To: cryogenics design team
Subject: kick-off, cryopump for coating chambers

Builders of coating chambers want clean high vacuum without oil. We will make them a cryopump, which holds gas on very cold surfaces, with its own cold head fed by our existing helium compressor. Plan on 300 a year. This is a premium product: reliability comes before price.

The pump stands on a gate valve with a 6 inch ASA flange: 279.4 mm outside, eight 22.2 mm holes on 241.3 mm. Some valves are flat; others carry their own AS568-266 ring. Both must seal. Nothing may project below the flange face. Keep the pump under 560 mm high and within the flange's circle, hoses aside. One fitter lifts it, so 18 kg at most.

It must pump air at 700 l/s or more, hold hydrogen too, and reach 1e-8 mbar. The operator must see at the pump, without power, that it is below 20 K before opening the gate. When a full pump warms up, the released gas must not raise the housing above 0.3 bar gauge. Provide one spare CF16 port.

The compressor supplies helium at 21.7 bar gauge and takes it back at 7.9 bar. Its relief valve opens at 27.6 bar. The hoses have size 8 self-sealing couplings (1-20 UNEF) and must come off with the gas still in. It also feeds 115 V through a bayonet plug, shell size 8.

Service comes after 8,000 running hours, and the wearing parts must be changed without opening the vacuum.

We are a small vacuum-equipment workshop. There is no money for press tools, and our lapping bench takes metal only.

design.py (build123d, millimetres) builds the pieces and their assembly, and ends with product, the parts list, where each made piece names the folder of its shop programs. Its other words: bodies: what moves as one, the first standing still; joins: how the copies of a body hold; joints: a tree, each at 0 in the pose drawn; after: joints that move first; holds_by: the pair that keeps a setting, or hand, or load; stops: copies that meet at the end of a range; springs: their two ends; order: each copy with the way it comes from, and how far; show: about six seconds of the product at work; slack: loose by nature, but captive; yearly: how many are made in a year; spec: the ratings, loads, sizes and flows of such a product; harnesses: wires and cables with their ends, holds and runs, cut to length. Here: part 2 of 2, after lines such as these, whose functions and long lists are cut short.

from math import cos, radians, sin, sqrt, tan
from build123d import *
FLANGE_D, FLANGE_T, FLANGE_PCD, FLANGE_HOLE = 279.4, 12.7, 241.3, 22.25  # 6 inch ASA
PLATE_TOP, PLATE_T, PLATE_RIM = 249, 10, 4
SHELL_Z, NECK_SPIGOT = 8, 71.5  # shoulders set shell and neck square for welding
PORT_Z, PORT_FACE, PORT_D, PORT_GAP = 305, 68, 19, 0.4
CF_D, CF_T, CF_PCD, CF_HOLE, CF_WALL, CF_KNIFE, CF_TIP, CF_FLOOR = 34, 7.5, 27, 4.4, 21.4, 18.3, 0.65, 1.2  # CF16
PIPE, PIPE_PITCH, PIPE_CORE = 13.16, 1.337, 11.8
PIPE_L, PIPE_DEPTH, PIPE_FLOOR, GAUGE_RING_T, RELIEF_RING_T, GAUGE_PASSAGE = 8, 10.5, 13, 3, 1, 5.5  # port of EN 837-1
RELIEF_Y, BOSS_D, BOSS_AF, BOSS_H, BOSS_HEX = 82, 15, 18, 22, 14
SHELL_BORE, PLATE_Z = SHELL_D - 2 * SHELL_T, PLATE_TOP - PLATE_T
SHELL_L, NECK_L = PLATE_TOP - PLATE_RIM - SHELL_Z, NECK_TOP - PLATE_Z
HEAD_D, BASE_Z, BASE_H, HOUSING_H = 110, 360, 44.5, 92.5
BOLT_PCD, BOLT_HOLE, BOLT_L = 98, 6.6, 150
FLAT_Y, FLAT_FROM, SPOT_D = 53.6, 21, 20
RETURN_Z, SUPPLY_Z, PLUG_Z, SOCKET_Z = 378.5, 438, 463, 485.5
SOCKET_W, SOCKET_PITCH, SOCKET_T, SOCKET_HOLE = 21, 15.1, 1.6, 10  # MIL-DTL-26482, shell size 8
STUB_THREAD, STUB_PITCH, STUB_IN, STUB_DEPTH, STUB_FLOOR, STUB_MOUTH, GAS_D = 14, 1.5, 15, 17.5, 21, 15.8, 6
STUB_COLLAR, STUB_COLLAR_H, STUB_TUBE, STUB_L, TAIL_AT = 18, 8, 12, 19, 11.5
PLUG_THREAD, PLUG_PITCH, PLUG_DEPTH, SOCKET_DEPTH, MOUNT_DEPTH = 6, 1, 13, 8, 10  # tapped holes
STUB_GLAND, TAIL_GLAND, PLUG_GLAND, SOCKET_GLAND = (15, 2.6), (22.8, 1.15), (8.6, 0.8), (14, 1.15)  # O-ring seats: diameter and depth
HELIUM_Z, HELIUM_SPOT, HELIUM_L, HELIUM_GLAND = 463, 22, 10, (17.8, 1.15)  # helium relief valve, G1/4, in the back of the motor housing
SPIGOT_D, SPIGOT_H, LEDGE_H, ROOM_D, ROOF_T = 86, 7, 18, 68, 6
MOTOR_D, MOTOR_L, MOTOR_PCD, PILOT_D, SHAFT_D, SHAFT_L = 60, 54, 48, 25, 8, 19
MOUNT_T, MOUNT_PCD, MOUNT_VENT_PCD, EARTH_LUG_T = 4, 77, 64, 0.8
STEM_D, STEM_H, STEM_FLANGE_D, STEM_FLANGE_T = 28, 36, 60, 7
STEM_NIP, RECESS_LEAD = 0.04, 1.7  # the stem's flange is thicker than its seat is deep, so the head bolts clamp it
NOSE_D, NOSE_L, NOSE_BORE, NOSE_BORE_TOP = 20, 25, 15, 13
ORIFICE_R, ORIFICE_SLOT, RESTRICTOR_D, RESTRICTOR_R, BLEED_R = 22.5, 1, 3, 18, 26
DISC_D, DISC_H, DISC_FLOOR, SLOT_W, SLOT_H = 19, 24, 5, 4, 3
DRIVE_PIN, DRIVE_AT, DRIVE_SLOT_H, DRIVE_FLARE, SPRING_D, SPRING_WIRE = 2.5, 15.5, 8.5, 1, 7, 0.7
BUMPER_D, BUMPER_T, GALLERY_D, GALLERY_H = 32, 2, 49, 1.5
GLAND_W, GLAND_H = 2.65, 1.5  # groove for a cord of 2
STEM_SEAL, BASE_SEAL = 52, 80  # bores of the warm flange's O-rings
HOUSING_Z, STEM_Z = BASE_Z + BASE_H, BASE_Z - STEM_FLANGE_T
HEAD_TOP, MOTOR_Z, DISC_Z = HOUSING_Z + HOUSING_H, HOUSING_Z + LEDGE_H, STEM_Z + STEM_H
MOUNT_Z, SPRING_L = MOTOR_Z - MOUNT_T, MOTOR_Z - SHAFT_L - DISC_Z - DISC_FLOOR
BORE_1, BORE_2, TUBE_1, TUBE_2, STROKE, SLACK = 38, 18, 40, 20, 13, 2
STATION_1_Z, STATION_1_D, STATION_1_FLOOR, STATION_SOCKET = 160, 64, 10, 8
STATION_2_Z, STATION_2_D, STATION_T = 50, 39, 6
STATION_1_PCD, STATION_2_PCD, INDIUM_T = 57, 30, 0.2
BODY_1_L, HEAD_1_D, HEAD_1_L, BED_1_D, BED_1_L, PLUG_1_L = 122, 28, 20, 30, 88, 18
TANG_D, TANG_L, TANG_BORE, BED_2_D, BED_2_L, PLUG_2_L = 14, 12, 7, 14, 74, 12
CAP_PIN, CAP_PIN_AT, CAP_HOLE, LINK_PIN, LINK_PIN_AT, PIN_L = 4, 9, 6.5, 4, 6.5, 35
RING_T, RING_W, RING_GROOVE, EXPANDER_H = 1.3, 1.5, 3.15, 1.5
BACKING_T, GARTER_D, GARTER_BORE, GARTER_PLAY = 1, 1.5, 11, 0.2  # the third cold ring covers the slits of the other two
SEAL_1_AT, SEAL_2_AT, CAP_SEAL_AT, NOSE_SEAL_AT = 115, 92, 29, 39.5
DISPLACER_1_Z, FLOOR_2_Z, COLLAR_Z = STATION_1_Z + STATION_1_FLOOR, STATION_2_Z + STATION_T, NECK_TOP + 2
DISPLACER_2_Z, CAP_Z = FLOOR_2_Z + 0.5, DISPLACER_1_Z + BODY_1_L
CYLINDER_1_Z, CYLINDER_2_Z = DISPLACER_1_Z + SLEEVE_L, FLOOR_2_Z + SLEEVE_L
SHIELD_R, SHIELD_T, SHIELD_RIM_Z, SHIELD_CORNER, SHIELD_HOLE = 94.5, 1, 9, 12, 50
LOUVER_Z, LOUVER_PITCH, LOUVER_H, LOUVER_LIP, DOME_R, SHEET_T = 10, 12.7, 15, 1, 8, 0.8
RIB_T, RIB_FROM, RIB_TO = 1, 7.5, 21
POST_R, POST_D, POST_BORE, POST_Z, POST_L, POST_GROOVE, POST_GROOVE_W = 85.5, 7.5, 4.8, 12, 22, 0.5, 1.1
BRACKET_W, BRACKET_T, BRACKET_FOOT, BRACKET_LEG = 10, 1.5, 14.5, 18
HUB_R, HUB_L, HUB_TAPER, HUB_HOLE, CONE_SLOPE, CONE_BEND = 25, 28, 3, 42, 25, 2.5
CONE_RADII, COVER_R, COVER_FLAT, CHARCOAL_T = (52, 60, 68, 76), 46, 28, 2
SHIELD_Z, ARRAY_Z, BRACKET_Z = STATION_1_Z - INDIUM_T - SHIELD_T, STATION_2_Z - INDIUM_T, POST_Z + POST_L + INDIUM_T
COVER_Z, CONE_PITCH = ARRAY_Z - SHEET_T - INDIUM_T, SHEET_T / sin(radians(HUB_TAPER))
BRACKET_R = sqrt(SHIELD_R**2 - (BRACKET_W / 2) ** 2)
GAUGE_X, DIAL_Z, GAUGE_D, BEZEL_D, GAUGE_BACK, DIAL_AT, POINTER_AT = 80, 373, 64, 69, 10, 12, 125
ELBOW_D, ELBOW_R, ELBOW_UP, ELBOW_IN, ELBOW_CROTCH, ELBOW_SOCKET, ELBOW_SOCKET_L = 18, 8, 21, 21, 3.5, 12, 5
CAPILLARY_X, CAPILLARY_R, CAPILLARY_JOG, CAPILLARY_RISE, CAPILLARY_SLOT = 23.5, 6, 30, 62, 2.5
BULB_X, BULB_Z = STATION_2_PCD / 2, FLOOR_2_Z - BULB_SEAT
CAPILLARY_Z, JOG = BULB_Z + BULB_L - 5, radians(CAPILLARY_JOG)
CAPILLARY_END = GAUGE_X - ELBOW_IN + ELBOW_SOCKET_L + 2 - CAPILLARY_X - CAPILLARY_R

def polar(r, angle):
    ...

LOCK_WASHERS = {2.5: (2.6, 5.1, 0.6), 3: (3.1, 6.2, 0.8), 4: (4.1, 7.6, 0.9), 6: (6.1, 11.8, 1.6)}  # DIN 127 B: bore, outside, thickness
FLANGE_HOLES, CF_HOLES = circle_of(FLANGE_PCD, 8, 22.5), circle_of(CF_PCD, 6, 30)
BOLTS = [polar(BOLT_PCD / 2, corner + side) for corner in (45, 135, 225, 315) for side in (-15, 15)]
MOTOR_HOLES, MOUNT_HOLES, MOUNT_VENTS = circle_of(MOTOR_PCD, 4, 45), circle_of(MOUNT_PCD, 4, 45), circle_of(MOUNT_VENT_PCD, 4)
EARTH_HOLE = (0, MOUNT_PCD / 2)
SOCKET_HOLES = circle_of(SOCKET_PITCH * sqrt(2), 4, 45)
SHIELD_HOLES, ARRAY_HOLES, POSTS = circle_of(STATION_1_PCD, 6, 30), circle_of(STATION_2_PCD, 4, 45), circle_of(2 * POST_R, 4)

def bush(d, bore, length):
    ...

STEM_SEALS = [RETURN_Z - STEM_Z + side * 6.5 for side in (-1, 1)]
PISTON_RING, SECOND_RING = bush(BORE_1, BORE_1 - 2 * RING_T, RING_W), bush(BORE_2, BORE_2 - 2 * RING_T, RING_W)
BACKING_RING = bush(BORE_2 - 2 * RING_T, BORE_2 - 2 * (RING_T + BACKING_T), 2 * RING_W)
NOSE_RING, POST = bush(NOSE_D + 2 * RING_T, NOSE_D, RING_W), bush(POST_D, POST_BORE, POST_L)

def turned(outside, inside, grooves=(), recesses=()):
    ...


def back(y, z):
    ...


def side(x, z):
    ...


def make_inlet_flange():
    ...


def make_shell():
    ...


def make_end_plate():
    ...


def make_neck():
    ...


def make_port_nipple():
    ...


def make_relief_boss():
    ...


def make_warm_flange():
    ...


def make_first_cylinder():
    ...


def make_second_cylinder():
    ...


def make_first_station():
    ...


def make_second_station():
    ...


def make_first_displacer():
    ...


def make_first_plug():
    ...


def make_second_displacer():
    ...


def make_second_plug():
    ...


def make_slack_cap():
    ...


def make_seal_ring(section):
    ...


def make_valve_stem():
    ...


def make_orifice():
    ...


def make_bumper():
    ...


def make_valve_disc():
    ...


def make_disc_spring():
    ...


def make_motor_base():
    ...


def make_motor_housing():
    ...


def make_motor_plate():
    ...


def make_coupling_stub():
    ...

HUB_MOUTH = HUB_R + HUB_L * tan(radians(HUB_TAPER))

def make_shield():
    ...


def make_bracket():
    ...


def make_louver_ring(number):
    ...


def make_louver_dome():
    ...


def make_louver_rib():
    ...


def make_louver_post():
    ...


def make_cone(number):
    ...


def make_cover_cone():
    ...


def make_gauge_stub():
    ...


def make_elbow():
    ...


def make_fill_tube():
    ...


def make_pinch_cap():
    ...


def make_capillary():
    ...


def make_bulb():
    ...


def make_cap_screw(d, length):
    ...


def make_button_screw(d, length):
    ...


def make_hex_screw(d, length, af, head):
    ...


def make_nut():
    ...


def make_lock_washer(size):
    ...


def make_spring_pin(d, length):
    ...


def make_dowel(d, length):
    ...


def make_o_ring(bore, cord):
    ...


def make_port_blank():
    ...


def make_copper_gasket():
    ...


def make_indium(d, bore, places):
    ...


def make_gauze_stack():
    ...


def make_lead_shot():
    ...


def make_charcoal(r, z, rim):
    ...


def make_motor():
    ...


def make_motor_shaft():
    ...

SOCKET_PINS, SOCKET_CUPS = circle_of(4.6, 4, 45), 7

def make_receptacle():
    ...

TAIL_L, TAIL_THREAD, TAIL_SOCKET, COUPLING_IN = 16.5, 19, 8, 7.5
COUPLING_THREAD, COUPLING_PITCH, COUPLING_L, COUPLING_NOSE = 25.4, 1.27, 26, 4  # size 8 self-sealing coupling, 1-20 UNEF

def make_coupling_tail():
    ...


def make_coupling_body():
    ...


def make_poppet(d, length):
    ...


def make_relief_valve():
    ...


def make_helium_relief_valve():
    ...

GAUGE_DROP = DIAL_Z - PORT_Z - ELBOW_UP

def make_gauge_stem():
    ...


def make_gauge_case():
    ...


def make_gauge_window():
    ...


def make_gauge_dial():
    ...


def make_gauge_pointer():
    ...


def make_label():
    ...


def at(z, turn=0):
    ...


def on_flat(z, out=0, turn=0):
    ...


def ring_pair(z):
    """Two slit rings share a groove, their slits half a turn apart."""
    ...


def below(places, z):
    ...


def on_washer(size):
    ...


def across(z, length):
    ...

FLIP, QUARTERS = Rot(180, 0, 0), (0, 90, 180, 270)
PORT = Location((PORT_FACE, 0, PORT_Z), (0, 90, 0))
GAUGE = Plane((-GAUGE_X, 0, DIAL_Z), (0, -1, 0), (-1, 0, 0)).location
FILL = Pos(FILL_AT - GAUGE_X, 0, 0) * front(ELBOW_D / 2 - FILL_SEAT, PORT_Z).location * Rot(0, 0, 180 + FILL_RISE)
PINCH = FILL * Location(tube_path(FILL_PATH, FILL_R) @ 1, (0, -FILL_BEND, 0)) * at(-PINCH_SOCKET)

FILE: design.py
PISTON_SEALS, NOSE_SEAL_Z, SEAL_2_Z = (DISPLACER_1_Z + SEAL_1_AT, CAP_Z + CAP_SEAL_AT), CAP_Z + NOSE_SEAL_AT, DISPLACER_2_Z + SEAL_2_AT
COUPLINGS, COUPLING_AT, RELIEF_Z = (SUPPLY_Z, RETURN_Z), TAIL_AT + TAIL_L, PLATE_TOP + BOSS_H
MOTOR_SEATS, PLATE_SEATS, EARTH_SEAT = below(MOTOR_HOLES, MOUNT_Z), below(MOUNT_HOLES, MOUNT_Z), Pos(*EARTH_HOLE, MOUNT_Z - EARTH_LUG_T) * FLIP
SHIELD_SEATS, ARRAY_SEATS, LOUVER_SEATS = below(SHIELD_HOLES, SHIELD_Z), below(ARRAY_HOLES, COVER_Z - SHEET_T), below(POSTS, POST_Z)
SOCKET_SEATS = [on_flat(SOCKET_Z, SOCKET_T) * Pos(x, y) for x, y in SOCKET_HOLES]

if __name__ == "__main__":
    piston_ring, nose_ring, second_ring = map(make_seal_ring, (PISTON_RING, NOSE_RING, SECOND_RING))
    stub, tail, coupling = make_coupling_stub(), make_coupling_tail(), make_coupling_body()
    bracket, rib, post, nut = make_bracket(), make_louver_rib(), make_louver_post(), make_nut()
    bolt, lock_washer, washer = make_hex_screw(6, BOLT_L, 10, 4), make_lock_washer(6), turned(**bush(12, 6.4, 1.6))
    station_screw, port_screw = make_cap_screw(3, 8), make_cap_screw(4, 16)
    assembly = Compound(children=[
        at(0) * make_inlet_flange(),  # Inlet flange-1
        at(SHELL_Z) * make_shell(),  # Shell-1
        at(PLATE_Z) * make_end_plate(),  # End plate-1
        at(PLATE_Z) * make_neck(),  # Neck-1
        at(PLATE_TOP + 9, 218) * make_label(),  # Label-1
        PORT * FLIP * make_port_nipple(),  # Port nipple-1
        PORT * at(PORT_GAP / 2) * make_copper_gasket(),  # Copper gasket-1
        PORT * at(PORT_GAP) * make_port_blank(),  # Port blank-1
        *[PORT * Pos(x, y, PORT_GAP + CF_T) * port_screw for x, y in CF_HOLES],  # Port screw
        Pos(0, RELIEF_Y, PLATE_TOP) * make_relief_boss(),  # Relief boss-1
        Pos(0, RELIEF_Y, RELIEF_Z - PIPE_FLOOR) * turned(**bush(11.5, 8, RELIEF_RING_T)),  # Relief ring-1
        Pos(0, RELIEF_Y, RELIEF_Z) * make_relief_valve(),  # Relief valve-1
        Pos(0, RELIEF_Y, RELIEF_Z + 15) * make_poppet(6.95, 14),  # Relief poppet-1
        at(BASE_Z) * make_warm_flange(),  # Warm flange-1
        at(CYLINDER_1_Z) * make_first_cylinder(),  # First cylinder-1
        at(STATION_1_Z) * make_first_station(),  # First station-1
        at(CYLINDER_2_Z) * make_second_cylinder(),  # Second cylinder-1
        at(STATION_2_Z) * make_second_station(),  # Second station-1
        at(DISPLACER_1_Z) * make_first_displacer(),  # First displacer-1
        at(DISPLACER_1_Z + PLUG_1_L) * make_gauze_stack(),  # Gauze stack-1
        at(DISPLACER_1_Z) * make_first_plug(),  # First plug-1
        at(DISPLACER_2_Z) * make_second_displacer(),  # Second displacer-1
        at(DISPLACER_2_Z + PLUG_2_L) * make_lead_shot(),  # Lead shot-1
        at(DISPLACER_2_Z) * make_second_plug(),  # Second plug-1
        across(DISPLACER_1_Z + LINK_PIN_AT, PIN_L) * make_dowel(LINK_PIN, PIN_L),  # Link pin-1
        at(CAP_Z) * make_slack_cap(),  # Slack cap-1
        across(CAP_Z + CAP_PIN_AT, PIN_L) * make_spring_pin(CAP_PIN, PIN_L),  # Cap pin-1
        *[place * piston_ring for z in PISTON_SEALS for place in ring_pair(z)],  # Piston ring
        *[at(z) * make_o_ring(BORE_1 - 6, 2) for z in PISTON_SEALS],  # Piston O-ring
        *[place * nose_ring for place in ring_pair(NOSE_SEAL_Z)],  # Nose ring
        at(NOSE_SEAL_Z) * make_o_ring(NOSE_D + 2, 2),  # Nose O-ring-1
        *[place * second_ring for place in ring_pair(SEAL_2_Z)],  # Second ring
        at(SEAL_2_Z - RING_W, 90) * make_seal_ring(BACKING_RING),  # Backing ring-1
        at(SEAL_2_Z) * make_o_ring(GARTER_BORE, GARTER_D),  # Garter spring-1
        at(STEM_Z - GLAND_H / 2) * make_o_ring(STEM_SEAL, 2),  # Inner flange O-ring-1
        at(BASE_Z - GLAND_H / 2) * make_o_ring(BASE_SEAL, 2),  # Outer flange O-ring-1
        at(STEM_Z) * make_valve_stem(),  # Valve stem-1
        *[at(STEM_Z + z) * make_o_ring(STEM_D - 2 * GLAND_H, 2) for z in STEM_SEALS],  # Stem O-ring
        at(STEM_Z - BUMPER_T) * make_bumper(),  # Bumper-1
        Pos(0, -ORIFICE_R, BASE_Z + STEM_NIP) * make_orifice(),  # Orifice-1
        side(RESTRICTOR_R, STEM_Z + STEM_FLANGE_T / 2).location * turned(**bush(RESTRICTOR_D + 0.02, 0.15, 6)),  # Restrictor-1
        at(BASE_Z) * make_motor_base(),  # Motor base-1
        at(HOUSING_Z + SPIGOT_H / 2) * make_o_ring(SPIGOT_D - 2 * GLAND_H, 2),  # Housing O-ring-1
        at(HOUSING_Z) * make_motor_housing(),  # Motor housing-1
        at(MOUNT_Z) * make_motor_plate(),  # Motor plate-1
        at(MOTOR_Z) * make_motor(),  # Motor-1
        at(MOTOR_Z) * make_motor_shaft(),  # Motor shaft-1
        *[seat * make_lock_washer(4) for seat in MOTOR_SEATS + PLATE_SEATS + [EARTH_SEAT]],  # Drive lock washer
        *[seat * on_washer(4) * make_cap_screw(4, 10) for seat in MOTOR_SEATS],  # Motor screw
        *[seat * on_washer(4) * make_cap_screw(4, 12) for seat in PLATE_SEATS],  # Plate screw
        EARTH_SEAT * on_washer(4) * make_cap_screw(4, 12),  # Earth screw-1
        across(MOTOR_Z - DRIVE_AT, 16) * make_spring_pin(DRIVE_PIN, 16),  # Drive pin-1
        at(DISC_Z) * make_valve_disc(),  # Valve disc-1
        at(DISC_Z + DISC_FLOOR) * make_disc_spring(),  # Disc spring-1
        *[Pos(x, y, HEAD_TOP) * washer for x, y in BOLTS],  # Head washer
        *[Pos(x, y, HEAD_TOP + 1.6) * lock_washer for x, y in BOLTS],  # Head lock washer
        *[Pos(x, y, HEAD_TOP + 3.2) * bolt for x, y in BOLTS],  # Head bolt
        *[on_flat(z, -STUB_GLAND[1] / 2) * make_o_ring(STUB_THREAD - 2, 2) for z in COUPLINGS],  # Stub O-ring
        *[on_flat(z) * stub for z in COUPLINGS],  # Coupling stub
        *[on_flat(z, TAIL_AT) * tail for z in COUPLINGS],  # Coupling tail
        *[on_flat(z, COUPLING_AT - TAIL_GLAND[1] / 2) * make_o_ring(TAIL_THREAD, 1.5) for z in COUPLINGS],  # Coupling O-ring
        *[on_flat(z, COUPLING_AT) * coupling for z in COUPLINGS],  # Coupling body
        *[on_flat(z, COUPLING_AT + 11) * make_poppet(8.95, 12) for z in COUPLINGS],  # Coupling poppet
        *[on_flat(z, COUPLING_AT + COUPLING_L - 2.5) * turned(**bush(21.5, 17.5, 1.5)) for z in COUPLINGS],  # Coupling face ring
        on_flat(PLUG_Z, -PLUG_GLAND[1] / 2) * make_o_ring(PLUG_THREAD, 1),  # Plug O-ring-1
        on_flat(PLUG_Z, 0, 30) * make_hex_screw(PLUG_THREAD, 10, 11, 6.5),  # Hexagon plug-1
        back(FLAT_Y - HELIUM_GLAND[1] / 2, HELIUM_Z).location * make_o_ring(14, 1.5),  # Helium relief O-ring-1
        back(FLAT_Y, HELIUM_Z).location * make_helium_relief_valve(),  # Helium relief valve-1
        on_flat(SOCKET_Z, -SOCKET_GLAND[1] / 2) * make_o_ring(SOCKET_HOLE, 1.5),  # Receptacle O-ring-1
        on_flat(SOCKET_Z) * make_receptacle(),  # Receptacle-1
        *[seat * make_lock_washer(2.5) for seat in SOCKET_SEATS],  # Receptacle lock washer
        *[seat * on_washer(2.5) * make_cap_screw(2.5, 8) for seat in SOCKET_SEATS],  # Receptacle screw
        at(STATION_1_Z - INDIUM_T) * make_indium(STATION_1_D, SHIELD_HOLE, SHIELD_HOLES),  # Shield indium-1
        at(SHIELD_Z) * FLIP * make_shield(),  # Radiation shield-1
        *[seat * make_lock_washer(3) for seat in SHIELD_SEATS + ARRAY_SEATS],  # Station lock washer
        *[seat * on_washer(3) * station_screw for seat in SHIELD_SEATS],  # Shield screw
        *[at(BRACKET_Z, a) * Pos(BRACKET_R, 0) * bracket for a in QUARTERS],  # Bracket
        *[Pos(x, y, BRACKET_Z + BRACKET_T) * make_button_screw(4, 30) for x, y in POSTS],  # Louver stud
        at(LOUVER_Z) * make_louver_dome(),  # Louver dome-1
        at(LOUVER_Z) * make_louver_ring(1),  # Louver ring A-1
        at(LOUVER_Z) * make_louver_ring(2),  # Louver ring B-1
        at(LOUVER_Z) * make_louver_ring(3),  # Louver ring C-1
        at(LOUVER_Z) * make_louver_ring(4),  # Louver ring D-1
        at(LOUVER_Z) * make_louver_ring(5),  # Louver ring E-1
        at(LOUVER_Z) * make_louver_ring(6),  # Louver ring F-1
        *[at(LOUVER_Z, a) * Location((0, RIB_T / 2, 0), (90, 0, 0)) * rib for a in QUARTERS],  # Louver rib
        *[at(POST_Z, a) * Pos(POST_R, 0) * post for a in QUARTERS],  # Louver post
        *[Pos(x, y, POST_Z + POST_L) * turned(**bush(POST_D, POST_BORE, INDIUM_T)) for x, y in POSTS],  # Louver indium
        *[seat * make_lock_washer(4) for seat in LOUVER_SEATS],  # Louver lock washer
        *[seat * on_washer(4) * nut for seat in LOUVER_SEATS],  # Louver nut
        *[at(z) * make_indium(STATION_2_D, 0, ARRAY_HOLES) for z in (ARRAY_Z, COVER_Z)],  # Array indium
        at(ARRAY_Z) * make_cone(1),  # Cone A-1
        at(ARRAY_Z + CONE_PITCH) * make_cone(2),  # Cone B-1
        at(ARRAY_Z + 2 * CONE_PITCH) * make_cone(3),  # Cone C-1
        at(ARRAY_Z + 3 * CONE_PITCH) * make_cone(4),  # Cone D-1
        at(COVER_Z) * make_cover_cone(),  # Cover cone-1
        at(ARRAY_Z) * make_charcoal(HUB_MOUTH, HUB_L, CONE_RADII[0]),  # Charcoal A-1
        at(ARRAY_Z + CONE_PITCH) * make_charcoal(HUB_MOUTH, HUB_L, CONE_RADII[1]),  # Charcoal B-1
        at(ARRAY_Z + 2 * CONE_PITCH) * make_charcoal(HUB_MOUTH, HUB_L, CONE_RADII[2]),  # Charcoal C-1
        at(ARRAY_Z + 3 * CONE_PITCH) * make_charcoal(HUB_MOUTH, HUB_L, CONE_RADII[3]),  # Charcoal D-1
        at(COVER_Z) * make_charcoal(COVER_FLAT, 0, COVER_R),  # Cover charcoal-1
        *[seat * on_washer(3) * station_screw for seat in ARRAY_SEATS],  # Array screw
        Pos(-BULB_X, 0, BULB_Z) * make_bulb(),  # Vapour bulb-1
        Pos(-BULB_X, 0, CAPILLARY_Z) * make_capillary(),  # Capillary-1
        side(ELBOW_IN - GAUGE_X, PORT_Z).location * make_gauge_stub(),  # Gauge stub-1
        Location((-GAUGE_X, 0, PORT_Z), (90, 0, 0)) * make_elbow(),  # Elbow-1
        FILL * make_fill_tube(),  # Fill tube-1
        PINCH * make_pinch_cap(),  # Fill cap-1
        Pos(-GAUGE_X, 0, PORT_Z + ELBOW_UP - PIPE_FLOOR) * turned(**bush(9.3, 5.4, GAUGE_RING_T)),  # Gauge ring-1
        GAUGE * make_gauge_stem(),  # Gauge stem-1
        GAUGE * make_gauge_case(),  # Gauge case-1
        GAUGE * at(DIAL_AT) * make_gauge_dial(),  # Gauge dial-1
        GAUGE * at(DIAL_AT + 0.55, -POINTER_AT) * make_gauge_pointer(),  # Gauge pointer-1
        GAUGE * at(DIAL_AT) * make_gauge_window(),  # Gauge window-1
    ])


def made(material, finish, *names, **more):
    return {name: {"folder": name.lower().replace(" ", "_"), "material": material, "finish": finish, **more} for name in names}


def bought(what, material, finish, **more):
    return {"bought": what, "material": material, "finish": finish, **more}


def thread(d, pitch, start, end, male=True):
    return {"male": male, "d": d, "pitch": pitch, "from": start, "to": end}


def port_thread(z):
    return thread(STUB_THREAD, STUB_PITCH, [0, -FLAT_Y, z], [0, STUB_DEPTH - FLAT_Y, z], False)


def copies(name, count, first=1):
    return [f"{name}-{k}" for k in range(first, first + count)]


def put(names, way=None, travel=0):
    return {"put": [names] if isinstance(names, str) else names, **({"from": list(way), "travel": travel} if way else {})}


def led(name, *way_out):
    return {"put": [name], "path": list(way_out)}


def laid(name, how):
    return {"put": [name], "in_place": how}


def group(name, *order):
    return {"group": name, "steps": list(order)}


STAINLESS, COPPER, ALUMINIUM, PHENOLIC = "stainless steel 304L", "copper OFHC", "aluminium 6061-T6", "phenolic laminate"
ABOVE, BELOW, FRONT, BACK, RIGHT, LEFT = [0, 0, 1], [0, 0, -1], [0, -1, 0], [0, 1, 0], [1, 0, 0], [-1, 0, 0]
MOTOR = "synchronous stepping motor 115 V 12 W, 72 rpm, 0.7 N m, cross-drilled shaft 8, with leads"
THERMOMETER = "pressure gauge 63, 0 to 7 bar absolute, hydrogen vapour scale, G1/4 below"
COUPLING, RELIEF = "self-sealing helium coupling, male half, size 8", "poppet relief valve 0.14 bar, G1/4, flat sealing"
RINGS, CONES = [f"Louver ring {k}" for k in "ABCDEF"], [f"Cone {k}" for k in "ABCD"]
O_RINGS = {"Piston": "32x2", "Nose": "22x2", "Inner flange": "52x2", "Outer flange": "80x2", "Stem": "25x2", "Housing": "83x2",
           "Stub": "12x2", "Coupling": "19x1.5", "Plug": "6x1", "Receptacle": "10x1.5", "Helium relief": "14x1.5"}
FASTENERS = {"Port screw": "ISO4762 M4x16", "Motor screw": "ISO4762 M4x10", "Plate screw": "ISO4762 M4x12", "Receptacle screw": "ISO4762 M2.5x8",
             "Shield screw": "ISO4762 M3x8", "Array screw": "ISO4762 M3x8", "Link pin": f"ISO2338 {LINK_PIN}x{PIN_L}", "Head washer": "ISO7089 M6",
             "Earth screw": "ISO4762 M4x12", "Louver stud": "ISO7380 M4x30", "Louver nut": "ISO4032 M4",
             **{f"{name} lock washer": "spring lock washer M{}, DIN 127 B, {} x {} x {}".format(size, *LOCK_WASHERS[size])
                for name, size in (("Head", 6), ("Louver", 4), ("Drive", 4), ("Station", 3), ("Receptacle", 2.5))}}
SUPPLY_IN, RETURN_OUT = [[0, -FLAT_Y - COUPLING_AT - COUPLING_L + 4, z] for z in COUPLINGS]
WORKING_GAS, COLD_GAS, POPPET_LIFT = [0, 0, STEM_Z], [0, 0, DISPLACER_2_Z + PLUG_2_L + 3], 4.5

product = {
    "name": "Two-stage pneumatic cryopump, 8 inch",
    "yearly": 300,
    "pieces": {
        **made(STAINLESS, "blasted stainless", "Inlet flange", "Shell", "End plate"),
        **made(STAINLESS, "polished stainless", "Neck"),
        **made(STAINLESS, "stainless", "Port nipple", "Relief boss", "Warm flange", "First cylinder", "Second cylinder", "Gauge stub", "Fill tube", "Capillary"),
        **made("stainless steel 304", "blasted stainless", "Elbow"),
        **made(COPPER, "tin", "Fill cap", set=True),
        **made(STAINLESS, "stainless", "Coupling stub", threads=[thread(STUB_THREAD, STUB_PITCH, [0, 0, -2.5], [0, 0, -STUB_IN])]),
        **made(ALUMINIUM, "aluminium", "Motor plate"),
        **made(ALUMINIUM, "polished aluminium", "Motor base", threads=[port_thread(RETURN_Z - BASE_Z)]),
        **made(ALUMINIUM, "polished aluminium", "Motor housing", threads=[port_thread(SUPPLY_Z - HOUSING_Z)]),
        **made("stainless steel 420", "ground steel", "Valve stem", threads=[thread(5, 0.8, [0, -ORIFICE_R, STEM_FLANGE_T], [0, -ORIFICE_R, 0], False)]),
        **made("brass C360", "brass", "Orifice", threads=[thread(5, 0.8, [0, 0, -1.5], [0, 0, -7])]),
        **made("polyimide", "dark grey plastic", "Valve disc"),  # a grade filled with molybdenum disulphide
        **made("stainless steel 304", "stainless", "Disc spring"),
        **made("rubber PU", "black rubber", "Bumper"),
        **made(PHENOLIC, "#8a5a2b plastic", "First displacer", "Second displacer", "First plug", "Second plug", "Slack cap"),
        **made("PTFE", "#6b2f24 plastic", "Piston ring", "Nose ring", "Second ring", "Backing ring", flexible=True),  # a filled bearing grade
        **made(COPPER, "copper", "First station", "Second station", "Vapour bulb"),
        **made(COPPER, "nickel", "Radiation shield", inside="black"),
        **made(COPPER, "nickel", "Bracket", "Louver dome", "Louver rib", "Louver post", "Cover cone", *RINGS, *CONES),
        **{name: bought(what, "stainless steel 304", "stainless") for name, what in FASTENERS.items()},
        **{f"{name} O-ring": bought(f"ORING {size}", "rubber NBR", "black rubber") for name, size in O_RINGS.items()},
        **{name: bought(f"activated charcoal granules, epoxy bonded, for {name}", "activated charcoal", "black", grams=grams)
           for name, grams in (("Cover charcoal", 3), ("Charcoal A", 6), ("Charcoal B", 9), ("Charcoal C", 12), ("Charcoal D", 16))},
        "Shield indium": bought("indium foil ring 64 x 50 x 0.2", "indium", "tin", grams=1.8),
        "Array indium": bought("indium foil disc 39 x 0.2", "indium", "tin", grams=1.7),
        "Louver indium": bought("indium foil washer 7.5 x 4.8 x 0.2", "indium", "tin", grams=0.05),
        "Gauze stack": bought("phosphor bronze gauze discs 30.1, 200 mesh, stacked", "phosphor bronze", "bronze", grams=190),
        "Lead shot": bought("lead shot 0.25 between felt pads", "lead", "grey", grams=80),
        "Garter spring": bought(f"garter expander spring {GARTER_BORE} x {GARTER_D}", "stainless steel 304", "stainless", grams=0.2, flexible=True),
        "Restrictor": bought("press-in flow restrictor 3 x 6, bore 0.15", "stainless steel 316", "stainless", grams=0.3),
        "Drive pin": bought("slotted spring pin ISO 8752 2.5 x 16, heavy duty, 4.38 kN", "spring steel", "spring steel", grams=0.37, flexible=True),
        "Cap pin": bought(f"slotted spring pin ISO 13337 {CAP_PIN} x {PIN_L}, light duty, stainless", "stainless spring steel 301", "stainless", grams=1.5, flexible=True),
        "Head bolt": bought(f"ISO4017 M6x{BOLT_L} 10.9", "bolt steel 23MnB4", "zinc steel"),
        "Port blank": bought("CF blank flange CF16, stainless", "stainless steel 304", "stainless", grams=45),
        "Copper gasket": bought("CF copper gasket CF16", "copper", "copper", grams=2.7),
        "Relief ring": bought("copper sealing ring DIN 7603 A 8 x 11.5 x 1", "copper", "copper", grams=0.5),
        "Gauge ring": bought("copper profile sealing ring for G1/4 gauges, 5.4 x 9.3 x 3.2", "copper", "copper", grams=1),
        "Label": bought("self-adhesive caution label 74 x 64", "PET", "#e0c020 plastic", grams=1, flexible=True),
        "Motor": bought(MOTOR, "steel", "black paint", grams=700, threads=[thread(4, 0.7, [x, y, 0], [x, y, 8], False) for x, y in MOTOR_HOLES]),
        "Motor shaft": bought(MOTOR, "stainless steel 303", "ground steel", grams=15),
        "Receptacle": bought("hermetic box-mount receptacle, shell size 8, 4 pins, 250 V 5 A", "stainless steel 304", "stainless", grams=14),
        "Hexagon plug": bought("hexagon head O-ring plug M6x10", "brass", "brass", grams=8, threads=[thread(PLUG_THREAD, PLUG_PITCH, [0, 0, 0], [0, 0, -10])]),
        "Coupling tail": bought("brazing adapter for size 8 coupling", "brass", "bronze", grams=45, threads=[thread(TAIL_THREAD, COUPLING_PITCH, [0, 0, TAIL_L - TAIL_GLAND[1]], [0, 0, TAIL_L - TAIL_SOCKET], False)]),
        "Coupling body": bought(COUPLING, "steel", "zinc steel", grams=80, threads=[thread(TAIL_THREAD, COUPLING_PITCH, [0, 0, 0], [0, 0, -COUPLING_IN])]),
        "Coupling poppet": bought(COUPLING, "steel", "blackened steel", grams=3),
        "Coupling face ring": bought(COUPLING, "rubber CR", "black rubber", grams=0.3),
        "Relief valve": bought(RELIEF, "stainless steel 316", "stainless", grams=45, threads=[thread(PIPE, PIPE_PITCH, [0, 0, 6], [0, 0, -PIPE_L])]),
        "Relief poppet": bought(RELIEF, "stainless steel 316", "stainless", grams=2),
        "Helium relief valve": bought("helium relief valve 25 bar, fully open at 27.5, shut again no lower than 22.5, G1/4, flat shoulder", "stainless steel 316", "stainless", grams=55,
                                      threads=[thread(PIPE, PIPE_PITCH, [0, 0, 0], [0, 0, -HELIUM_L])]),
        "Gauge stem": bought(THERMOMETER, "stainless steel 316", "stainless", grams=35, threads=[thread(PIPE, PIPE_PITCH, [0, 5 - GAUGE_DROP, 0], [0, -PIPE_L - GAUGE_DROP, 0])]),
        "Gauge case": bought(THERMOMETER, "stainless steel 304", "chrome", grams=80, threads=[thread(GAUGE_D, 1, [0, 0, DIAL_AT - 4.5], [0, 0, DIAL_AT + 3])]),
        "Gauge dial": bought(THERMOMETER, "aluminium", "white paint", grams=4),
        "Gauge pointer": bought(THERMOMETER, "aluminium", "black paint", grams=0.3),
        "Gauge window": bought(THERMOMETER, "PC", "clear", grams=14, threads=[thread(GAUGE_D, 1, [0, 0, -4.5], [0, 0, 3], False)]),
    },
    "bodies": {
        "frame": [],
        "rotor": ["Motor shaft-1", "Drive pin-1", "Valve disc-1", "Disc spring-1"],  # the disc also floats along the shaft; spring and gas seat it
        "displacers": ["First displacer-1", "Gauze stack-1", "First plug-1", "Second displacer-1", "Lead shot-1", "Second plug-1", "Link pin-1", "Cap pin-1",
                       *copies("Piston ring", 2), "Piston O-ring-1", *copies("Second ring", 2), "Backing ring-1", "Garter spring-1"],
        "cap": ["Slack cap-1", *copies("Piston ring", 2, 3), "Piston O-ring-2", *copies("Nose ring", 2), "Nose O-ring-1"],
        "pointer": ["Gauge pointer-1"],
        "supply poppet": ["Coupling poppet-1"], "return poppet": ["Coupling poppet-2"], "relief poppet": ["Relief poppet-1"],
    },
    "joins": [
        *[[f"{a}-1", f"{b}-1", "weld"] for a, b in (  # TIG
            ("Shell", "Inlet flange"), ("Shell", "End plate"), ("Neck", "End plate"), ("Relief boss", "End plate"), ("Port nipple", "Neck"),
            ("Gauge stub", "Neck"), ("Neck", "Warm flange"), ("First cylinder", "Warm flange"))],
        ["Elbow-1", "Gauge stub-1", "weld"],  # pulsed TIG; chill blocks on both sides guard the gauge ring and the capillary's braze
        *[[f"{a}-1", f"{b}-1", "braze"] for a, b in (  # vacuum furnace
            ("First cylinder", "First station"), ("Second cylinder", "First station"), ("Second cylinder", "Second station"), ("Vapour bulb", "Second station"))],
        *[[rib, f"{ring}-1", "solder"] for rib in copies("Louver rib", 4) for ring in ["Louver dome", *RINGS[:-1]]],  # silver braze, by torch in a jig
        *[[f"Louver post-{k}", other, "solder"] for k in range(1, 5) for other in (f"Louver rib-{k}", f"{RINGS[-1]}-1")],
        *[[f"{a}-1", f"{b}-1", "solder"] for a, b in (  # silver braze, by torch
            ("Capillary", "Vapour bulb"), ("Capillary", "Gauge stub"), ("Fill tube", "Elbow"), ("Fill cap", "Fill tube"))],
        *[[f"Coupling stub-{k}", f"Coupling tail-{k}", "solder"] for k in (1, 2)],
        *[[bracket, "Radiation shield-1", "solder"] for bracket in copies("Bracket", 4)],
        *[[f"{a}-1", f"{b}-1", "weld"] for a, b in zip(CONES, CONES[1:])],  # spot welds through the lapped hubs
        *[[f"Louver stud-{k}", f"Bracket-{k}", "solder"] for k in range(1, 5)],  # the head takes the pull; silver braze keeps it from turning
        *[[f"{a}-1", f"{b}-1", "press"] for a, b in (
            ("Link pin", "First displacer"), ("Cap pin", "First displacer"), ("Drive pin", "Motor shaft"), ("Restrictor", "Valve stem"),
            ("Gauze stack", "First displacer"))],  # the gauze is pushed in disc by disc
        *[[f"{a}-1", f"{b}-1", "glue"] for a, b in (
            ("First plug", "First displacer"), ("Second plug", "Second displacer"), ("Bumper", "Valve stem"), ("Label", "Neck"),
            ("Cover charcoal", "Cover cone"), *[(f"Charcoal {k}", f"Cone {k}") for k in "ABCD"])],
    ],
    "joints": [
        {"name": "valve", "type": "hinge", "on": "frame", "moves": "rotor", "at": [0, 0, MOTOR_Z], "axis": ABOVE},
        {"name": "stroke", "type": "slide", "on": "frame", "moves": "displacers", "at": [0, 0, DISPLACER_1_Z], "axis": ABOVE, "range": [0, STROKE],
         "after": {"slack": SLACK}, "holds_by": "load"},  # upward; on the way down the slack is closed
        {"name": "slack", "type": "slide", "on": "displacers", "moves": "cap", "at": [0, 0, CAP_Z], "axis": ABOVE, "range": [0, SLACK], "holds_by": "load"},
        {"name": "reading", "type": "hinge", "on": "frame", "moves": "pointer", "at": [-GAUGE_X - DIAL_AT, 0, DIAL_Z], "axis": LEFT,
         "range": [POINTER_AT - 135, POINTER_AT + 135], "holds_by": "load"},
        *[{"name": name, "type": "slide", "on": "frame", "moves": f"{name} poppet", "at": place, "axis": axis, "range": [0, POPPET_LIFT], "holds_by": "load"}
          for name, place, axis in (("supply", SUPPLY_IN, [0, 1, 0]), ("return", RETURN_OUT, [0, 1, 0]), ("relief", [0, RELIEF_Y, RELIEF_Z], ABOVE))],
    ],
    "stops": [
        {"joint": "stroke", "at": 0, "between": ["First displacer-1", "First station-1"]},
        {"joint": "stroke", "at": STROKE, "between": ["Slack cap-1", "Bumper-1"]},
        {"joint": "slack", "at": 0, "between": ["Slack cap-1", "First displacer-1"]},
        {"joint": "slack", "at": SLACK, "between": ["Slack cap-1", "Cap pin-1"]},
    ],
    "springs": [{"copy": "Disc spring-1", "from": ["rotor", [0, 0, DISC_Z + DISC_FLOOR]], "to": ["rotor", [0, 0, MOTOR_Z - SHAFT_L]]}],
    "order": [
        group("cylinder", put("Second station-1"), put("Vapour bulb-1", ABOVE, 30), put("Second cylinder-1", ABOVE, 30), put("First station-1", ABOVE, 20),
              put("First cylinder-1", ABOVE, 30)),  # brazed, then both bores are honed in line
        group("neck", put("Neck-1"), put("Port nipple-1", RIGHT, 20), put("Gauge stub-1", LEFT, 20),
              led("Capillary-1", [CAPILLARY_END, 0, 0], [0, 0, -NECK_L])),  # up the empty neck, then out through the stub

        group("cold finger", put("@cylinder"), led("@neck", [0, 0, 6], [BULB_X - CAPILLARY_X, 0, 0], [0, 0, 300]),  # off centre until the capillary is through the first station
              put("Warm flange-1", ABOVE, 30)),  # the capillary is brazed, cleaned and leak tested while both its ends lie open
        group("top", put("End plate-1"), put("Relief boss-1", ABOVE, 20), put("@cold finger", ABOVE, 210)),
        put("Inlet flange-1"), put("Shell-1", ABOVE, 20), put("@top", ABOVE, 210),
        group("gauge", put("Elbow-1"), put("Fill tube-1", FRONT, 20), put("Fill cap-1", PINCH.z_axis.direction, 8), put("Gauge ring-1", ABOVE, 20),  # beside the warm flange the gauge has no room to turn
              put([f"Gauge {part}-1" for part in ("stem", "case", "dial", "pointer", "window")], ABOVE, 20)),
        put("@gauge", LEFT, 20),  # charged with hydrogen through the fill cap, which is then pinched off and dipped in solder
        *[group(f"bracket {k}", put(f"Bracket-{k}"), put(f"Louver stud-{k}", ABOVE, 50)) for k in range(1, 5)],
        group("shield", put("Radiation shield-1"), *[put(f"@bracket {k}", BELOW, 60) for k in range(1, 5)]),
        put("Shield indium-1", BELOW, 170), put("@shield", BELOW, 170), put(copies("Station lock washer", 6), BELOW, 170), put(copies("Shield screw", 6), BELOW, 170),  # 0.4 N m
        group("array", put("Cone D-1"), *[put(f"Cone {k}-1", BELOW, 40) for k in "CBA"],
              *[laid(f"Charcoal {k}-1", "poured") for k in "ABC"], put("Charcoal D-1", ABOVE, 30)),
        group("cover", put("Cover cone-1"), put("Cover charcoal-1", ABOVE, 30)),
        put("Array indium-1", BELOW, 60), put("@array", BELOW, 160), put("Array indium-2", BELOW, 60), put("@cover", BELOW, 70),
        put(copies("Station lock washer", 4, 7), BELOW, 60), put(copies("Array screw", 4), BELOW, 60),  # 0.4 N m: the copper is soft from the furnace
        group("louver", put([f"{ring}-1" for ring in ["Louver dome", *RINGS[:-1]]]),
              *[put(f"Louver rib-{k + 1}", (*polar(1, a), 1), 20) for k, a in enumerate(QUARTERS)],
              put(f"{RINGS[-1]}-1", BELOW, 30), put(copies("Louver post", 4), BELOW, 30)),
        put(copies("Louver indium", 4), BELOW, 40), put("@louver", BELOW, 40),
        put(copies("Louver lock washer", 4), BELOW, 20), put(copies("Louver nut", 4), BELOW, 20),  # 0.8 N m
        group("second stage", put("Second displacer-1"), put("Lead shot-1", BELOW, 90), put("Second plug-1", BELOW, 10),  # the shot is poured between felt pads
              laid("Garter spring-1", "opened"), *[put(ring, ABOVE, 40) for ring in ["Backing ring-1", *copies("Second ring", 2)]]),  # all slit rings are sprung into their grooves
        group("cap", put("Slack cap-1"), *[put(ring, ABOVE, 25) for ring in ["Nose O-ring-1", *copies("Nose ring", 2), "Piston O-ring-2", *copies("Piston ring", 2, 3)]]),
        group("displacers", put("First displacer-1"), put("Gauze stack-1", BELOW, 110), put("First plug-1", BELOW, 25), put("@second stage", BELOW, 20),
              put("Link pin-1", RIGHT, 40), *[put(ring, ABOVE, 40) for ring in ["Piston O-ring-1", *copies("Piston ring", 2)]],
              put("@cap", ABOVE, 30), put("Cap pin-1", RIGHT, 40)),
        put("@displacers", ABOVE, 310), put(["Inner flange O-ring-1", "Outer flange O-ring-1"], ABOVE, 20),
        group("stem", put("Valve stem-1"), put("Restrictor-1", RIGHT, 20), put("Orifice-1", ABOVE, 40), put("Bumper-1", BELOW, 30), put(copies("Stem O-ring", 2), ABOVE, 25)),  # thread locker on the orifice
        group("base", put("Motor base-1"), put("Housing O-ring-1", ABOVE, 10)),
        group("motor", put(["Motor-1", "Motor shaft-1"]), put("Drive pin-1", RIGHT, 20), put("Motor plate-1", BELOW, 30),
              put(copies("Drive lock washer", 4), BELOW, 20), put(copies("Motor screw", 4), BELOW, 20)),
        group("drive", put("Motor housing-1"), put("@motor", BELOW, 80), put(copies("Drive lock washer", 5, 5), BELOW, 30),
              put([*copies("Plate screw", 4), "Earth screw-1"], BELOW, 30),
              put("Receptacle O-ring-1", FRONT, 10), put("Receptacle-1", FRONT, 15), put(copies("Receptacle lock washer", 4), FRONT, 15), put(copies("Receptacle screw", 4), FRONT, 15),
              put("Disc spring-1", BELOW, 20), put("Valve disc-1", BELOW, 30),  # mouth up, with the drive pin in sight
              put("@base", BELOW, 30), put("@stem", BELOW, 40)),  # both stay in by their O-rings, and the stem keeps the disc on its pin
        put("@drive", ABOVE, 40), put(copies("Head washer", 8), ABOVE, 10), put(copies("Head lock washer", 8), ABOVE, 10), put(copies("Head bolt", 8), ABOVE, 160),  # crosswise, 14 N m
        put(["Plug O-ring-1", *copies("Stub O-ring", 2)], FRONT, 10), put("Hexagon plug-1", FRONT, 15),
        *[step for k in (1, 2) for step in (
            group(f"adapter {k}", put(f"Coupling stub-{k}"), put(f"Coupling tail-{k}", FRONT, 15)), put(f"@adapter {k}", FRONT, 20),  # 20 N m, high-strength thread locker
            put(f"Coupling O-ring-{k}", FRONT, 10), put([f"Coupling {part}-{k}" for part in ("body", "poppet", "face ring")], FRONT, 15))],
        put("Relief ring-1", ABOVE, 20), put(["Relief valve-1", "Relief poppet-1"], ABOVE, 20),
        put("Helium relief O-ring-1", BACK, 10), put("Helium relief valve-1", BACK, 20),
        put("Copper gasket-1", RIGHT, 10), put("Port blank-1", RIGHT, 10), put(copies("Port screw", 6), RIGHT, 25), put("Label-1", FRONT, 2),
    ],
    "harnesses": [{
        "name": "Motor leads", "after": "Plate screw-1",
        "ends": {"motor": {"on": "Motor-1", "by": "lead", "at": [0, 20, MOTOR_Z + MOTOR_L], "out": ABOVE, "row": RIGHT, "pitch": 1.3},
                 "earth": {"on": "Earth screw-1", "by": "ring M4", "at": [*EARTH_HOLE, MOUNT_Z], "out": [0.8, -0.6, 0], "row": BELOW},
                 "socket": {"on": "Receptacle-1", "by": "solder", "at": [0, SOCKET_CUPS - FLAT_Y, SOCKET_Z], "out": [0, 1, 0],
                            "pins": {str(k): [x, SOCKET_CUPS - FLAT_Y, SOCKET_Z + z] for k, (x, z) in enumerate(SOCKET_PINS, 1)}}},
        "runs": [["motor", 125, *[[x, y, SOCKET_Z] for x, y in ((16, 20), (24, 2), (-4, 2), (-14, -12), (0, -30))], "socket"],
                 {"via": ["socket", 160, [2, -29, SOCKET_Z - 1], [20, -12, SOCKET_Z - 2], [*MOUNT_VENTS[0], MOTOR_Z + MOTOR_L],
                          [*MOUNT_VENTS[0], MOUNT_Z - 4], [22, 22, MOUNT_Z - 3], "earth"], "dressed": True, "cover": "sleeve"}],
        "wires": [*[[net, f"socket.{k}", f"motor.{k}", f"AWG24 PTFE 600 V {colour}", 0.1]  # switch, 1 A fuse and phase capacitor are in the compressor
                    for k, (net, colour) in enumerate((("W1", "red"), ("W2", "black"), ("COM", "white")), 1)],
                  ["PE", "socket.4", "earth.1", "AWG20 PTFE 600 V green-yellow"]],
    }],
    "spec": {
        "size": [FLANGE_D, FLANGE_D, 504], "grams": 15000, "bar": 21.7, "mbar": 1e-8, "bake_c": 80, "range_c": [-263, 80],
        "volts": 115, "watts": 12, "rpm": 72,  # of the valve motor; the compressor is a separate product
        "vacuum": ["Inlet flange-1", "Shell-1", "End plate-1", "Neck-1", "Port nipple-1", "Warm flange-1"], "meets": ["helium", "hydrogen"],
        "mates": [["Inlet flange-1", f"PCD {FLANGE_PCD}", [0, 0, 0], BELOW], ["Port nipple-1", "CF16 flange", [PORT_FACE, 0, PORT_Z], RIGHT],
                  ["Port blank-1", "CF16 flange", [PORT_FACE + PORT_GAP, 0, PORT_Z], LEFT], ["Relief boss-1", "G1/4"], ["Elbow-1", "G1/4"], ["Motor housing-1", "G1/4"],
                  *[[body, "size 8 self-sealing coupling"] for body in copies("Coupling body", 2)], ["Receptacle-1", "bayonet plug, shell size 8"]],
        "loads": [{"in": f"{name}-1", "bar": 27.6} for name in ("Motor housing", "Motor base", "First cylinder", "Second cylinder")],  # the compressor's relief valve opens here, the pump's own at 25
        "flows": [
            {"of": "helium", "bar": 21.7, "in": SUPPLY_IN, "out": WORKING_GAS, "open": {"supply": POPPET_LIFT, "valve": 90}, "shut": {"supply": POPPET_LIFT, "valve": 45}, "bore": 2},
            {"of": "helium", "bar": 7.9, "in": WORKING_GAS, "out": RETURN_OUT, "open": {"return": POPPET_LIFT, "valve": 0}, "shut": {"return": POPPET_LIFT, "valve": 45}, "bore": 2},
            {"of": "helium", "bar": 21.7, "in": SUPPLY_IN, "out": COLD_GAS, "open": {"supply": POPPET_LIFT, "valve": 90}, "bore": 1.2}],
    },
    "show": [
        *[step for k in range(3) for step in (
            {"move": {"valve": 180 * k + 65, "slack": SLACK}, "seconds": 0.6, "steady": True},
            {"move": {"valve": 180 * k + 120, "stroke": STROKE, "reading": 80 * k + 40}, "seconds": 0.5, "steady": True},
            {"move": {"valve": 180 * k + 155, "slack": 0}, "seconds": 0.35, "steady": True},
            {"move": {"valve": 180 * k + 210, "stroke": 0, "reading": 80 * k + 80}, "seconds": 0.5, "steady": True})],
    ],
}
